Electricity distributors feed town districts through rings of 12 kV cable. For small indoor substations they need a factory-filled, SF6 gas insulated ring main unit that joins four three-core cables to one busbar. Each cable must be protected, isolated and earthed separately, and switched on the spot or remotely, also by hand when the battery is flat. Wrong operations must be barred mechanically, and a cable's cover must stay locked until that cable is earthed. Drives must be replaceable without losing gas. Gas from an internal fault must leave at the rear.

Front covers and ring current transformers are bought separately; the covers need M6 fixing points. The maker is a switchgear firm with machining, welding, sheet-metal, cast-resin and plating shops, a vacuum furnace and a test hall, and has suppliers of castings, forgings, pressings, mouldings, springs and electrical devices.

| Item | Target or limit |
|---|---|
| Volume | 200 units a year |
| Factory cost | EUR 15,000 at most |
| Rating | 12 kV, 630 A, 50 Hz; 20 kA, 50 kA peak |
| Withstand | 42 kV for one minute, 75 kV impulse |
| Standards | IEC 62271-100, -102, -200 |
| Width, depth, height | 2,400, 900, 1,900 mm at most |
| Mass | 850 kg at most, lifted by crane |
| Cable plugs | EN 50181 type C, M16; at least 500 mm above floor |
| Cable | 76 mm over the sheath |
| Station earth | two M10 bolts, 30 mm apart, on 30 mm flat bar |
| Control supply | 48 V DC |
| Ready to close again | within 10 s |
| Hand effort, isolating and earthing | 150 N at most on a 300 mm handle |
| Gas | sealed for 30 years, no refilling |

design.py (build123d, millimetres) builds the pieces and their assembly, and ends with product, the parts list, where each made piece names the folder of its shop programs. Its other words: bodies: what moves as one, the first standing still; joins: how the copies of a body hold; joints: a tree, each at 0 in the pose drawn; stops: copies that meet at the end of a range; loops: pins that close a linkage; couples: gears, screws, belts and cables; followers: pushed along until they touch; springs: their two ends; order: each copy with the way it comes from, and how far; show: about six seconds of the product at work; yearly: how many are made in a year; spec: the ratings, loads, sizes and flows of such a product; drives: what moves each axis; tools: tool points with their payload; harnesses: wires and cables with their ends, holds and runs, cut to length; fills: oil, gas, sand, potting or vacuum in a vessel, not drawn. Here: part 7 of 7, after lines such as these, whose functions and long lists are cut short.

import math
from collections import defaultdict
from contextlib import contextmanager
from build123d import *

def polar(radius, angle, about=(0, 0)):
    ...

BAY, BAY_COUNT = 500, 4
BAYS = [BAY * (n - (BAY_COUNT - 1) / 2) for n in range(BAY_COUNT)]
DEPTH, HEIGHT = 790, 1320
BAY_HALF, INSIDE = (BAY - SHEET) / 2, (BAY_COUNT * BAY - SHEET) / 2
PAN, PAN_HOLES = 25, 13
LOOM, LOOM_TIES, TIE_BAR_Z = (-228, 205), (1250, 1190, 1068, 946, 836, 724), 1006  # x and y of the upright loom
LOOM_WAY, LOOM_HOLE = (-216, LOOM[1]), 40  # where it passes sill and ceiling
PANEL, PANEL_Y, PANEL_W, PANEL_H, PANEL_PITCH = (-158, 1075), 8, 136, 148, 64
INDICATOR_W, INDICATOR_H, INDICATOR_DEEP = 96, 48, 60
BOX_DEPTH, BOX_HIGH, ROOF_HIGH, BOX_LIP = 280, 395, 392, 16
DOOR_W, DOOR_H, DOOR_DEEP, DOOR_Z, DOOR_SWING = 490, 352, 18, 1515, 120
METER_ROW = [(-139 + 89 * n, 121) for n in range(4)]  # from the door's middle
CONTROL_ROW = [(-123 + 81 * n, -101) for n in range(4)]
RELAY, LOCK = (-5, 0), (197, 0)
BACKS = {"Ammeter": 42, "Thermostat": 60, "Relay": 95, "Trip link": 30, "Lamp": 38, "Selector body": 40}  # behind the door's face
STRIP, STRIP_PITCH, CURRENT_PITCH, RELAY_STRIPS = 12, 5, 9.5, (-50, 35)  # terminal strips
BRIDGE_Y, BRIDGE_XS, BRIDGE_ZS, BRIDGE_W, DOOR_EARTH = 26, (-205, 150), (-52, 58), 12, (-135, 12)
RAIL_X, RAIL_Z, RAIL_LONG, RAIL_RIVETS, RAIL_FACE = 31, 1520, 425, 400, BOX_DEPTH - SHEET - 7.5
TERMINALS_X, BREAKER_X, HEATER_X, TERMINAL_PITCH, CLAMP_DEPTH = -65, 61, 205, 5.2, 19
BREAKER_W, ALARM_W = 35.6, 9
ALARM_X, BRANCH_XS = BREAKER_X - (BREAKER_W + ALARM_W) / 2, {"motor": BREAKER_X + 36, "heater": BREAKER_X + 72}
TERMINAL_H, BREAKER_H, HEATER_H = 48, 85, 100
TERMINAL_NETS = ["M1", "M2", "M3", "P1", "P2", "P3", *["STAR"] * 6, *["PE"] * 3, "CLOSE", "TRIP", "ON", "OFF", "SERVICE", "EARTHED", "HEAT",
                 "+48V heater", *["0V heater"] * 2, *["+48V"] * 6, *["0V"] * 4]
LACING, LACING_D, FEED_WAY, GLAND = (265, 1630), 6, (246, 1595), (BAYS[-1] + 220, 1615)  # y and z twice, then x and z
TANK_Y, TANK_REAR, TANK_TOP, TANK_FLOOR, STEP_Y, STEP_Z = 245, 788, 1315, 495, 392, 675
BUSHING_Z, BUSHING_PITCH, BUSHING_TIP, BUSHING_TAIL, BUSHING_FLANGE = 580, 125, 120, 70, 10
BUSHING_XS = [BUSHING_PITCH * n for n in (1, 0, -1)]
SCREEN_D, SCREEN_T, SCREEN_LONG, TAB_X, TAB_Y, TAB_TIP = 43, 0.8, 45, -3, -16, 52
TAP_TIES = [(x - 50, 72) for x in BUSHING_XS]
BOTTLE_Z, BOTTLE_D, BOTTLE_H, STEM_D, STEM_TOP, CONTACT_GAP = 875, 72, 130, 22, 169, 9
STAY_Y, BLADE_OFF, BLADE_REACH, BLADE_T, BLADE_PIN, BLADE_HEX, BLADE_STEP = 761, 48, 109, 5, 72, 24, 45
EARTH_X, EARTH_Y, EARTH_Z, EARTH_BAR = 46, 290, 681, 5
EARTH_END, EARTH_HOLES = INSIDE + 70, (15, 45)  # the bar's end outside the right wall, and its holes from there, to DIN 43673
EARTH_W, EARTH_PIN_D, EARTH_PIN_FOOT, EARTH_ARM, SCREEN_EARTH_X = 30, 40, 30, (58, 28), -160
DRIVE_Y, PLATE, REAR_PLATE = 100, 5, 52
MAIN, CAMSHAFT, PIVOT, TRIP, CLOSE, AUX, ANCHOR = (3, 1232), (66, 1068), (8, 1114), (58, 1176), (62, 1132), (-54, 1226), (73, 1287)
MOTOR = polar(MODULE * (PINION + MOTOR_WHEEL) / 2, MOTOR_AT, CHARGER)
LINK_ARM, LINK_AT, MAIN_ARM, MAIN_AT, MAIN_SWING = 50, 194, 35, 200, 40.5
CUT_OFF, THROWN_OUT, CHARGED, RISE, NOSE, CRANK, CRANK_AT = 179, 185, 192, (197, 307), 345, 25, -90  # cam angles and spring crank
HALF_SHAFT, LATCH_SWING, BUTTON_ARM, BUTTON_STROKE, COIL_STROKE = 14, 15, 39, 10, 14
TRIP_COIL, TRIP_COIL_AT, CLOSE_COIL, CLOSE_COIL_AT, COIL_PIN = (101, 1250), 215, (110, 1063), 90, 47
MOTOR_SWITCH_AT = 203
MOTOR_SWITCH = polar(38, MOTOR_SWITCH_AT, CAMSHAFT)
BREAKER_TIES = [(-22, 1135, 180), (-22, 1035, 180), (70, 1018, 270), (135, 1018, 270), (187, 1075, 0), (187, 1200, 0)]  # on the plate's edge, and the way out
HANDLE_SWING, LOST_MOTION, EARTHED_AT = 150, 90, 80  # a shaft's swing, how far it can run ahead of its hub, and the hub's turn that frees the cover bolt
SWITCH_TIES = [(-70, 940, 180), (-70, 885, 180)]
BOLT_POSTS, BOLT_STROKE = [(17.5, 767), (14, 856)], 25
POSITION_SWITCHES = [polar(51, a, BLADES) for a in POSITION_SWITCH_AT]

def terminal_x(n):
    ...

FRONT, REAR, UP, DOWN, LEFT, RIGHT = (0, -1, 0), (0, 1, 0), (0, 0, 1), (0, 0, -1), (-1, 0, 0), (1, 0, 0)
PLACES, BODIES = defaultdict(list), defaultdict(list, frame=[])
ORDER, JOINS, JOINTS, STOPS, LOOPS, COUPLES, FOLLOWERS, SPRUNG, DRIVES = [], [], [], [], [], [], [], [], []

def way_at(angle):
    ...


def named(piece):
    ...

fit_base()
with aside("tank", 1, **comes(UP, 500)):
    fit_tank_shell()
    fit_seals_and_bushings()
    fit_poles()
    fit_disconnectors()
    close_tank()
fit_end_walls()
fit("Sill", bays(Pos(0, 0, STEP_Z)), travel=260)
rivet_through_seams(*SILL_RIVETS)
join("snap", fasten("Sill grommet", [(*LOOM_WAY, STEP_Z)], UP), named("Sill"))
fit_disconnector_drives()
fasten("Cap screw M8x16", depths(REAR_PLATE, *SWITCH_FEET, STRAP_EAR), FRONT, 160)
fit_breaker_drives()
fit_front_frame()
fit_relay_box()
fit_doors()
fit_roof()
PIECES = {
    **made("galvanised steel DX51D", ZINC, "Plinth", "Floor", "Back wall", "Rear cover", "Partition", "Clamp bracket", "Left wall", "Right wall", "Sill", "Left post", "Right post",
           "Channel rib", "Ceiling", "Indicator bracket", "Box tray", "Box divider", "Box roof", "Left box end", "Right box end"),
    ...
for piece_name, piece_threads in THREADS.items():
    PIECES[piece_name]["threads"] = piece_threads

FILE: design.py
for piece_name in ("Short rivet", "Rivet", "Long rivet"):
    PIECES[piece_name]["set"] = True
PIECES["Contact band"]["flexible"] = True


# ---------------------------------------------------------------- wiring; x from the middle of the bay
# Main circuit, 12 kV 630 A: bushing, link, blades, pole terminal, interrupter, contact block, busbar.
# Control supply, 48 V DC 8 A from the substation's battery: the feed loops to each bay's three breakers, and takes the alarm contacts' pair back out.
#   A C1.6 feeds the charging motor, another the heater and its thermostat, and a C6 with alarm contact feeds protection and control at +48V and 0V of the terminal row.
#   Bay loom: charging motor (50 W) through the NO contact of its cut-off switch; closing and trip coils (150 W for 50 ms), each through the auxiliary switch, which also
#   lights the lamps; two position switches; fault indicator (1 W); heater (30 W).
#   Door loom: relay (8 W), which closes at the selector's command, once only, and trips through the trip link; thermostat (3 W); lamps.
# Measuring circuits, 5 A: M to the ammeters and P to the relay, their star point earthed at the row. They are left open in the cable compartment,
#   for the ring transformers that come with the cables, and end there without their ring lugs
# The bushings' screens feed the voltage indicator, 40 uA each.
# The fault indicator's four clip-on sensors come with the cables too; their fibres follow the bay loom to the sockets on its back.
# Earth: from the bar's end outside the right wall along the bar to each bay's earth pin, and by a lead from there to the terminal row and the door.
PHASES = {1: "yellow", 2: "green", 3: "red"}
CONTROL_WIRE, CURRENT_WIRE, EARTH_WIRE = "1 mm2 black", "2.5 mm2 black", "2.5 mm2 green-yellow"
ROW_GROUPS = {"measuring": range(12), "signals": range(12, 22), "supply": range(22, len(TERMINAL_NETS))}
CLAMP_Y, LOOM_FACE, CT_TAIL = RAIL_FACE - CLAMP_DEPTH, DRIVE_Y - 7, 105
CT_FORKS = [(-45, 310), (-30, 282), (30, 205), (50, 183), (108, 140), (132, 122)]  # where each pair leaves the loom
BOX_FORKS = [(57 * k - 155, HEIGHT + 95) for k in range(5)]

BAY_CIRCUIT = [  # net, from, to, amps, and the wire if it isn't the control wire
    ("+48V", "breaker.1", "row", 6), ("0V", "breaker.2", "row", 6),
    ("+48V heater", "heater breaker.1", "row", 0.8), ("0V heater", "heater breaker.2", "row", 0.8), ("HEAT", "row", "heater.1", 0.7), ("0V heater", "heater.2", "row", 0.7),
    ("+48V motor", "motor breaker.1", "cut-off.1", 1.1), ("MOTOR", "cut-off.2", "motor.1", 1.1), ("0V motor", "motor.2", "motor breaker.2", 1.1),
    ("CLOSE", "row", "aux top.1", 3.2), ("CLOSE COIL", "aux foot.4", "close.1", 3.2), ("0V", "close.2", "row", 3.2),
    ("TRIP", "row", "aux top.2", 3.2), ("TRIP COIL", "aux foot.3", "trip.1", 3.2), ("0V", "trip.2", "row", 3.2),
    ("+48V", "row", "aux top.3", 0.02), ("ON", "aux foot.2", "row", 0.02), ("+48V", "row", "aux top.4", 0.02), ("OFF", "aux foot.1", "row", 0.02),
    ("+48V", "row", "closed.1", 0.01), ("SERVICE", "closed.2", "row", 0.01), ("+48V", "row", "earthed.1", 0.01), ("EARTHED", "earthed.2", "row", 0.01),
    ("+48V", "row", "fault.1", 0.02), ("0V", "fault.2", "row", 0.02), ("PE", "row", "volts.4", 0, "1 mm2 green-yellow"), ("PE", "row", "core 4.3", 0, EARTH_WIRE),
    ("PE", "earth.1", "row", 0, EARTH_WIRE),
    *[(f"TAP{p}", f"tap {p}.1", f"volts.{p}", 0, f"0.75 mm2 {colour}") for p, colour in PHASES.items()],
    *[(net, "row", f"core {k}.{lead}", 5, CURRENT_WIRE) for k in range(len(CT_FORKS)) for lead, net in ((1, f"{'MP'[k % 2]}{k // 2 + 1}"), (2, "STAR"))]]
DOOR_CIRCUIT = [  # two wires in one clamp share a twin ferrule
    ("+48V", "row", "relay.1", 0.2), ("0V", "relay.2", "row", 0.2), ("+48V", "row", "relay.3", 3.2), ("SERVICE", "row", "relay.4", 0.01), ("EARTHED", "row", "relay.5", 0.01),
    ("+48V", "row", "selector.1", 3.2), ("COMMAND", "selector.2", "relay.6", 0.01), ("CLOSE", "relay.7", "row", 3.2),
    ("PROTECTION", "relay.8", "link.1", 3.2), ("TRIP", "selector.3", "link.2", 3.2), ("TRIP", "link.2", "row", 3.2),
    ("ON", "row", "red.1", 0.02), ("OFF", "row", "green.1", 0.02), ("0V", "green.2", "red.2", 0.02), ("0V", "red.2", "row", 0.02),
    ("+48V heater", "row", "thermostat.1", 0.8), ("0V heater", "thermostat.2", "row", 0.1), ("HEAT", "thermostat.3", "row", 0.7),
    *[(net, "row", end, 5, CURRENT_WIRE) for p in PHASES for net, end in ((f"M{p}", f"ammeter {p}.1"), (f"P{p}", f"currents.{p}"))],
    *[("STAR", *ends, 5, CURRENT_WIRE) for ends in (("ammeter 3.2", "ammeter 2.2"), ("ammeter 2.2", "ammeter 1.2"), ("ammeter 1.2", "row"), ("currents.4", "row"))],
    ("STAR>PE", "row", "row", 0, EARTH_WIRE), ("PE", "row", "earth.1", 0, EARTH_WIRE)]


def row_of_runs(name, spots, first=0):
    return [(f"{name} {k}", round(1.01 * math.dist(a, b) + 1), f"{name} {k + 1}") for k, (a, b) in enumerate(zip(spots, spots[1:]), first)]


ROD_TIES, UPPER_TIES, LOWER_TIES = (-28, -88, -140), (-165, -80, 10, 95), (95, 15, -70)
FEED_TIES = [("in", BRANCH_XS["heater"] + 30), ("out", ALARM_X - 35), ("middle", -60), ("side", -170)]
WRAPPED_RUNS = [  # from, length, to, and where the fitter leads it
    ("box 0", 203, "bar 0", (*LOOM_WAY, HEIGHT + 20), (*LOOM_WAY, HEIGHT)), *row_of_runs("bar", [(0, z) for z in LOOM_TIES]), ("bar 5", 110, "taps", (*LOOM_WAY, STEP_Z)),
    ("taps", 410, "fork 0", (*LOOM_WAY, 490), (-175, LOOM[1], 425), (-100, LOOM[1], 390)), *row_of_runs("fork", CT_FORKS),
    ("bar 1", 200, "aux", (-170, 170, 1176)), ("aux", 100, "edge 0"), ("edge 0", 105, "edge 1", (-28, LOOM_FACE, 1060)),
    ("edge 1", 112, "edge 2", (0, LOOM_FACE, 1008)), ("edge 2", 67, "edge 3"), ("edge 3", 105, "edge 4", (182, LOOM_FACE, 1028)), ("edge 4", 128, "edge 5"),
    ("edge 1", 115, "side 0"), ("side 0", 57, "side 1"), ("side 1", 125, "switches", (-66, LOOM_FACE, 810))]
BARE_RUNS = [
    ("aux", 190, "aux top", (-105, 62, 1230), (-92, 54, 1284), (-62, 51, 1290)), ("aux", 80, "aux foot", (-62, 56, 1160)),
    ("edge 1", 125, "cut-off", (0, 82, 995), (42, 82, 995)), ("edge 3", 85, "close", (140, 82, 998), (116, 78, 996)), ("edge 4", 56, "motor"),
    ("edge 5", 145, "trip", (185, 84, 1275), (160, 76, 1290)), ("switches", 75, "closed", (14, 84, 780)), ("switches", 95, "earthed", (14, 91, 779)),
    *[(f"fork {k}", CT_TAIL + 3, f"core {k}") for k in range(len(CT_FORKS))], ("bar 2", 200, "fault"), ("bar 2", 180, "volts"),
    *row_of_runs("plate", TAP_TIES, 1), *[(f"plate {p}", 65, f"tap {p}") for p in PHASES], ("plate 2", 140, "earth"),
    ("box 0", 90, "measuring"), ("box 1", 90, "signals"), ("box 2", 90, "supply"), ("box 3", 82, "breaker"),
    ("box 4", 72, "motor breaker"), ("box 4", 94, "heater breaker"), ("box 4", 162, "heater"), *row_of_runs("box", BOX_FORKS)]
TAP_RUN = ("taps", 215, "plate 1", (LOOM_WAY[0], EARTH_Y, STEP_Z - 55))
HINGE_RUN = ("rod 2", 400, "upper 0", (-222, 145, 1520))
DOOR_RUNS = [
    ("supply", 95, "rod 0"), ("signals", 100, "rod 1"), ("measuring", 100, "rod 2"), ("upper 0", 55, "earth"), *[(f"upper {p - 1}", 75, f"ammeter {p}") for p in PHASES],
    ("upper 1", 105, "currents"), ("upper 2", 105, "relay"), ("upper 3", 85, "thermostat"), ("upper 3", 150, "lower 0", (130, 34, DOOR_Z)),
    ("lower 0", 80, "selector"), ("lower 0", 80, "red"), ("lower 1", 80, "green"), ("lower 2", 75, "link"),
    *[run for name, xs in (("rod", ROD_TIES), ("upper", UPPER_TIES), ("lower", LOWER_TIES)) for run in row_of_runs(name, [(x,) for x in xs])]]


class Loom:
    """One harness of a bay, its places taken from the bay's middle."""

    def __init__(self, name, bay):
        self.bay, self.free, self.ends, self.holds, self.runs, self.wires = bay, list(TERMINAL_NETS), {}, {}, [], []
        self.entry = {"name": name, "after": "Lock cam-1", "ends": self.ends, "holds": self.holds, "runs": self.runs, "wires": self.wires}

    def place(self, spot, y):
        return [BAYS[self.bay] + spot[0], y, spot[1]]

    def end(self, name, piece, by, spot, y, angle, step=0, copy=None, **words):
        copy = copy or step * len(BAYS) + self.bay + 1
        self.ends[name] = {"on": f"{piece}-{copy}", "by": by, "at": self.place(spot, y), "out": way_at(angle), "row": way_at(angle + 90), **words}

    def strip(self, name, piece, spot, back, angle, pitch=STRIP_PITCH, **words):
        self.end(name, piece, "ferrule", polar(STRIP / 2, angle, spot), back + STRIP / 2, angle, pitch=pitch, **words)

    def row(self, angle):
        for name, group in ROW_GROUPS.items():
            middle = (TERMINALS_X + terminal_x(sum(group) / len(group)), RAIL_Z)
            self.end(name, "Terminal row", "ferrule", polar(TERMINAL_H / 2, angle, middle), CLAMP_Y, angle, pins={}, fitted_in_place=True)

    def hold(self, name, spot, y, angle, tie=None, copy=None):
        self.holds[name] = {"at": self.place(spot, y), "along": way_at(angle), **({"tie": f"{tie}-{copy or self.bay + 1}"} if tie else {})}

    def lay(self, runs, cover=None):
        for start, length, finish, *through in runs:
            via = [start, length, *[self.place((x, z), y) for x, y, z in through], finish]
            self.runs.append({"via": via, "cover": cover} if cover else via)

    def terminal(self, net):
        """The next free clamp of that net in the row."""
        n = self.free.index(net)
        self.free[n], name = None, next(name for name, group in ROW_GROUPS.items() if n in group)
        self.ends[name]["pins"][str(n + 1)] = self.place((TERMINALS_X + terminal_x(n), self.ends[name]["at"][2]), CLAMP_Y)
        return f"{name}.{n + 1}"

    def wire(self, circuit):
        for net, start, finish, amps, *kind in circuit:
            nets = net.split(">")
            ends = [self.terminal(own) if end == "row" else end for own, end in ((nets[0], start), (nets[-1], finish))]
            self.wires.append([">".join(own if own == "PE" else f"{own} bay {self.bay + 1}" for own in nets), *ends, *(kind or [CONTROL_WIRE]), amps])
        return self.entry


def bay_loom(n):
    loom, y, face = Loom(f"Bay loom {n + 1}", n), LOOM[1], LOOM_FACE
    loom.row(270)
    loom.end("breaker", "Control breaker", "ferrule", (BREAKER_X, RAIL_Z - BREAKER_H / 2), CLAMP_Y, 270, pitch=BREAKER_W / 2, fitted_in_place=True)
    for step, (name, x) in enumerate(BRANCH_XS.items()):
        loom.end(f"{name} breaker", "Branch breaker", "ferrule", (x, RAIL_Z - BREAKER_H / 2), CLAMP_Y, 270, step, pitch=BREAKER_W / 2, fitted_in_place=True)
    loom.end("heater", "Heater", "ferrule", (HEATER_X, RAIL_Z - HEATER_H / 2), CLAMP_Y, 270, pitch=10, fitted_in_place=True)
    for name, angle in (("aux top", 90), ("aux foot", 270)):
        loom.end(name, "Auxiliary switch", "spade 4.8", polar(29, angle, AUX), DRIVE_Y - 49, angle, pitch=9)
    loom.end("trip", "Coil", "spade 4.8", polar(-30, TRIP_COIL_AT, TRIP_COIL), DRIVE_Y - 24, TRIP_COIL_AT - 180, pitch=20)
    loom.end("close", "Coil", "spade 4.8", polar(-30, CLOSE_COIL_AT, CLOSE_COIL), DRIVE_Y - 22, CLOSE_COIL_AT + 180, 1, pitch=20)
    loom.end("motor", "Motor", "spade 4.8", polar(28, -45, MOTOR), DRIVE_Y - 20, -45, pitch=10)
    loom.end("cut-off", "Limit switch", "spade 4.8", polar(24, MOTOR_SWITCH_AT + 90, MOTOR_SWITCH), DRIVE_Y - 18, MOTOR_SWITCH_AT + 90, 2, pitch=14)
    loom.end("closed", "Limit switch", "spade 4.8", polar(24, 270, POSITION_SWITCHES[0]), DRIVE_Y - 18, 270, pitch=14)
    loom.end("earthed", "Limit switch", "spade 4.8", polar(24, 190, POSITION_SWITCHES[1]), DRIVE_Y - 10, 190, 1, pitch=14)
    for name, piece, side in (("fault", "Fault indicator", 1), ("volts", "Voltage indicator", -1)):
        loom.strip(name, piece, (PANEL[0], PANEL[1] + side * PANEL_PITCH / 2), PANEL_Y + INDICATOR_DEEP, -90 * side)
    for p in PHASES:
        loom.end(f"tap {p}", "Bushing screen", "spade 6.3", (BUSHING_XS[-p] + TAB_X, BUSHING_Z + TAB_TIP - 8), STEP_Y + TAB_Y, 90, copy=3 * n + 4 - p, fitted_in_place=True)
        loom.hold(f"plate {p}", (TAP_TIES[-p][0], BUSHING_Z + TAP_TIES[-p][1] + 5), STEP_Y + TAB_Y - 1, 0, "Bushing plate")
    loom.end("earth", "Bolt M10x25", "ring M10", (EARTH_X, EARTH_Z - EARTH_PIN_FOOT - EARTH_BAR), EARTH_Y, 0, 1, out=REAR, row=DOWN, fitted_in_place=True)
    for k, spot in enumerate(BOX_FORKS):
        loom.hold(f"box {k}", spot, CLAMP_Y - 12, 180)
    for k, z in enumerate(LOOM_TIES):
        loom.hold(f"bar {k}", (LOOM[0], z), y, 270, "Loom bar")
    for k, spot in enumerate(BREAKER_TIES):
        loom.hold(f"edge {k}", spot, face, spot[2] + 90, "Breaker front plate")
    for k, spot in enumerate(SWITCH_TIES):
        loom.hold(f"side {k}", spot, face, spot[2] + 90, "Switch front plate")
    loom.hold("aux", (-100, 1168), face - 12, -20)
    loom.hold("switches", (-30, 786), face - 2, -10)
    loom.hold("taps", (LOOM_WAY[0], STEP_Z - 55), y, 270)
    for k, fork in enumerate(CT_FORKS):
        tail = 195 + 6 * k
        loom.hold(f"fork {k}", fork, y - 4 * k, -58 + 5 * k)
        loom.ends[f"core {k}"] = {"by": "open", "at": loom.place(polar(CT_TAIL, tail, fork), y - 8 * k), "out": way_at(tail - 180), "row": way_at(tail + 90), "pitch": 12,
                                  "fitted_in_place": True}
    loom.lay(WRAPPED_RUNS, "spiral")
    loom.lay([TAP_RUN], "ties")
    loom.lay(BARE_RUNS)
    return loom.wire(BAY_CIRCUIT)


def door_loom(n):
    loom = Loom(f"Door loom {n + 1}", n)
    meters, controls = [[(u, DOOR_Z + v) for u, v in row] for row in (METER_ROW, CONTROL_ROW)]
    loom.row(90)
    for p in PHASES:
        loom.strip(f"ammeter {p}", "Ammeter", meters[p - 1], BACKS["Ammeter"], 270, CURRENT_PITCH, copy=3 * n + p)
    loom.strip("thermostat", "Thermostat", meters[3], BACKS["Thermostat"], 270)
    for name, x, pitch in zip(("currents", "relay"), RELAY_STRIPS, (CURRENT_PITCH, STRIP_PITCH)):
        loom.strip(name, "Relay", (RELAY[0] + x, DOOR_Z + RELAY[1]), BACKS["Relay"], 90, pitch)
    for name, piece, spot in zip(("link", "green", "red", "selector"), ("Trip link", "Green lamp", "Red lamp", "Selector body"), controls):
        loom.strip(name, piece, spot, BACKS.get(piece, BACKS["Lamp"]), 90)
    loom.end("earth", "Earth screw", "ring M5", (DOOR_EARTH[0], DOOR_Z + DOOR_EARTH[1]), BRIDGE_Y, 90, row=REAR)
    for k, (x, radius) in enumerate(zip(ROD_TIES, (4.5, 7, 10))):
        loom.hold(f"rod {k}", (x, LACING[1]), LACING[0] - LACING_D / 2 - radius, 180, "Lacing rod", 1)
    for name, xs, z, angle, radii in (("upper", UPPER_TIES, BRIDGE_ZS[1], 0, (12.5, 12, 9, 7)), ("lower", LOWER_TIES, BRIDGE_ZS[0], 180, (4.5, 3.5, 3))):
        for k, (x, radius) in enumerate(zip(xs, radii)):
            loom.hold(f"{name} {k}", (x, DOOR_Z + z), BRIDGE_Y + radius, angle, "Door bridge")
    loom.lay([HINGE_RUN], "spiral")
    loom.lay(DOOR_RUNS)
    return loom.wire(DOOR_CIRCUIT)


def feed():
    """From the gland under the lacing rod to each breaker in turn; the alarm contacts lie in parallel on a pair of their own"""
    loom, last, alarm, top = Loom("Control feed", 0), "battery", ("battery.3", "battery.4"), RAIL_Z + BREAKER_H / 2
    breakers = [("control", "Control breaker", BREAKER_X, 0), *[(name, "Branch breaker", x, step) for step, (name, x) in enumerate(BRANCH_XS.items())]]
    loom.ends[last] = {"by": "open", "at": [GLAND[0], BOX_DEPTH + 90, GLAND[1]], "out": FRONT, "row": RIGHT, "pitch": 6}
    loom.holds["gland"] = {"by": "Gland-1", "at": [GLAND[0], BOX_DEPTH + 7, GLAND[1]], "along": FRONT}
    loom.lay([(last, 85, "gland"), ("gland", 108, f"in {len(BAYS)}")], "grey sleeve")
    for n in range(len(BAYS), 0, -1):
        loom.bay, start = n - 1, f"in {n}"
        for name, x in FEED_TIES[:None if n > 1 else 1]:
            loom.hold(f"{name} {n}", (x, LACING[1] - LACING_D - 1.5), LACING[0], 180, "Lacing rod", 1)
        for name, piece, x, step in breakers[::-1]:
            own = f"{name} breaker {n}"
            loom.end(own, piece, "ferrule", (x, top), CLAMP_Y, 90, step, pitch=BREAKER_W / 2, row=RIGHT, fitted_in_place=True)
            loom.hold(f"past {own}", (x - 6, LACING[1] - LACING_D - 1.5), LACING[0], 180, "Lacing rod" * (own == "control breaker 1"), 1)
            loom.lay([(start, 76, own), (start, 37, f"past {own}")])
            loom.wires += [[net, f"{last}.{pole}", f"{own}.{pole}", f"2.5 mm2 {colour}", 2 * n] for pole, net, colour in ((1, "+48V feed", "red"), (2, "0V feed", "blue"))]
            last, start = own, f"past {own}"
        loom.end(f"alarm {n}", "Control breaker", "ferrule", (ALARM_X, top), CLAMP_Y, 90, pitch=10, row=FRONT, fitted_in_place=True)
        loom.lay([(start, 70, f"alarm {n}")])
        clamps = [f"alarm {n}.{pole}" for pole in (1, 2)]
        loom.wires += [[net, *ends, CONTROL_WIRE, 0.01] for net, *ends in zip(("ALARM", "ALARM RETURN"), alarm, clamps)]
        alarm = clamps
        if n > 1:
            loom.lay([(start, 54, f"out {n}")])
            loom.lay([(f"out {n}", 65, f"middle {n}"), (f"middle {n}", 113, f"side {n}"), (f"side {n}", 190, f"in {n - 1}", (-BAY / 2, *FEED_WAY))], "grey sleeve")
    return loom.entry


def moved(seconds, switching, earthing=None):
    both = (switching, earthing or {})
    return {"move": {f"{name} {n + 1}": value for n in range(len(BAYS)) for name, value in both[n % 2].items()}, "seconds": seconds}


product = {
    "name": "Four-bay SF6 ring main unit",
    "yearly": 200,
    "pieces": PIECES,
    "bodies": BODIES,
    "joins": JOINS,
    "joints": sorted(JOINTS, key=lambda entry: entry["on"] != "frame"),
    "stops": STOPS,
    "loops": LOOPS,
    "couples": COUPLES,
    "followers": FOLLOWERS,
    "springs": SPRUNG,
    "drives": DRIVES,
    "order": ORDER,
    "harnesses": [feed(), *[loom(n) for loom in (bay_loom, door_loom) for n in range(len(BAYS))]],
    "fills": [{"in": "Tank front-1", "of": "SF6 gas", "litres": 190 * BAY_COUNT}, *[{"in": name, "of": "vacuum", "litres": 0.2} for name in named("Envelope")]],
    "show": [
        moved(1.2, {"cam wheel": CUT_OFF, "camshaft": CUT_OFF}, {"isolating shaft": LOST_MOTION, "earthing shaft": 0}),
        moved(0.1, {"camshaft": CHARGED}, {"isolating shaft": HANDLE_SWING, "earthing shaft": 0, "isolating hub": LOST_MOTION - HANDLE_SWING}),
        moved(0.8, {"close coil": COIL_STROKE}, {"isolating shaft": HANDLE_SWING, "earthing shaft": EARTHED_AT}),
        moved(0.2, {"camshaft": RISE[1] - 25, "main shaft": MAIN_SWING}, {"isolating shaft": HANDLE_SWING, "earthing shaft": HANDLE_SWING, "earthing hub": EARTHED_AT - HANDLE_SWING}),
        moved(0.2, {"camshaft": 360}),
        moved(0.5, {"close coil": 0}, {"cover bolt": BOLT_STROKE, "lock": 90}),
        moved(0.05, {"main shaft": MAIN_SWING - 5}),
        moved(1, {"main shaft": 0, "trip coil": COIL_STROKE - 2}, {"door": 90}),
    ],
    "spec": {
        "size": [INSIDE + PAN + EARTH_END, None, HEIGHT + BOX_HIGH],
        "grams": 680000,
        "volts": 12000, "amps": 630, "hz": 50, "ka": 20, "bil_kv": 75, "watts_lost": 300, "cooling": "natural", "hot": dict.fromkeys(named("Heater"), 85),
        "ip": "IP3X",
        "swap": {"pull": FRONT, "grip": "Breaker front plate-1", "release": "three M8 screws", "live": False, "tools": True},
        "mates": [["Bushing-2", "cone C"], ["Ammeter-1", "meter 48"], ["Thermostat-1", "meter 48"], ["Green lamp-1", "22 mm device"],
                  *[["Door-1", name, [BAYS[0] + u, 0, DOOR_Z + v], FRONT] for name, (u, v) in (("cutout 48", METER_ROW[0]), ("22 mm hole", CONTROL_ROW[1]))],
                  ["Rail-1", "DIN rail"], ["Control breaker-1", "DIN foot"], ["Terminal row-1", "DIN foot"],
                  ["Box tray-1", "gland hole M20", [GLAND[0], BOX_DEPTH, GLAND[1]], REAR],
                  ["Earth bar-1", "bar end 30", [EARTH_END - sum(EARTH_HOLES) / 2, EARTH_Y, EARTH_Z - EARTH_PIN_FOOT], UP]],
        "work": [{"drive": "main shaft 1", "by": "spring", "out": "stem 1", "travel": CONTACT_GAP},
                 {"drive": "isolating shaft 1", "by": "arm", "out": "blades 1", "travel": BLADE_STEP}],
        "loads": [{"in": "Tank front-1", "bar": 0.4}, *[{"joint": f"{name} shaft 1", "newton_metres": 80} for name in ("isolating", "earthing")]],
    },
}
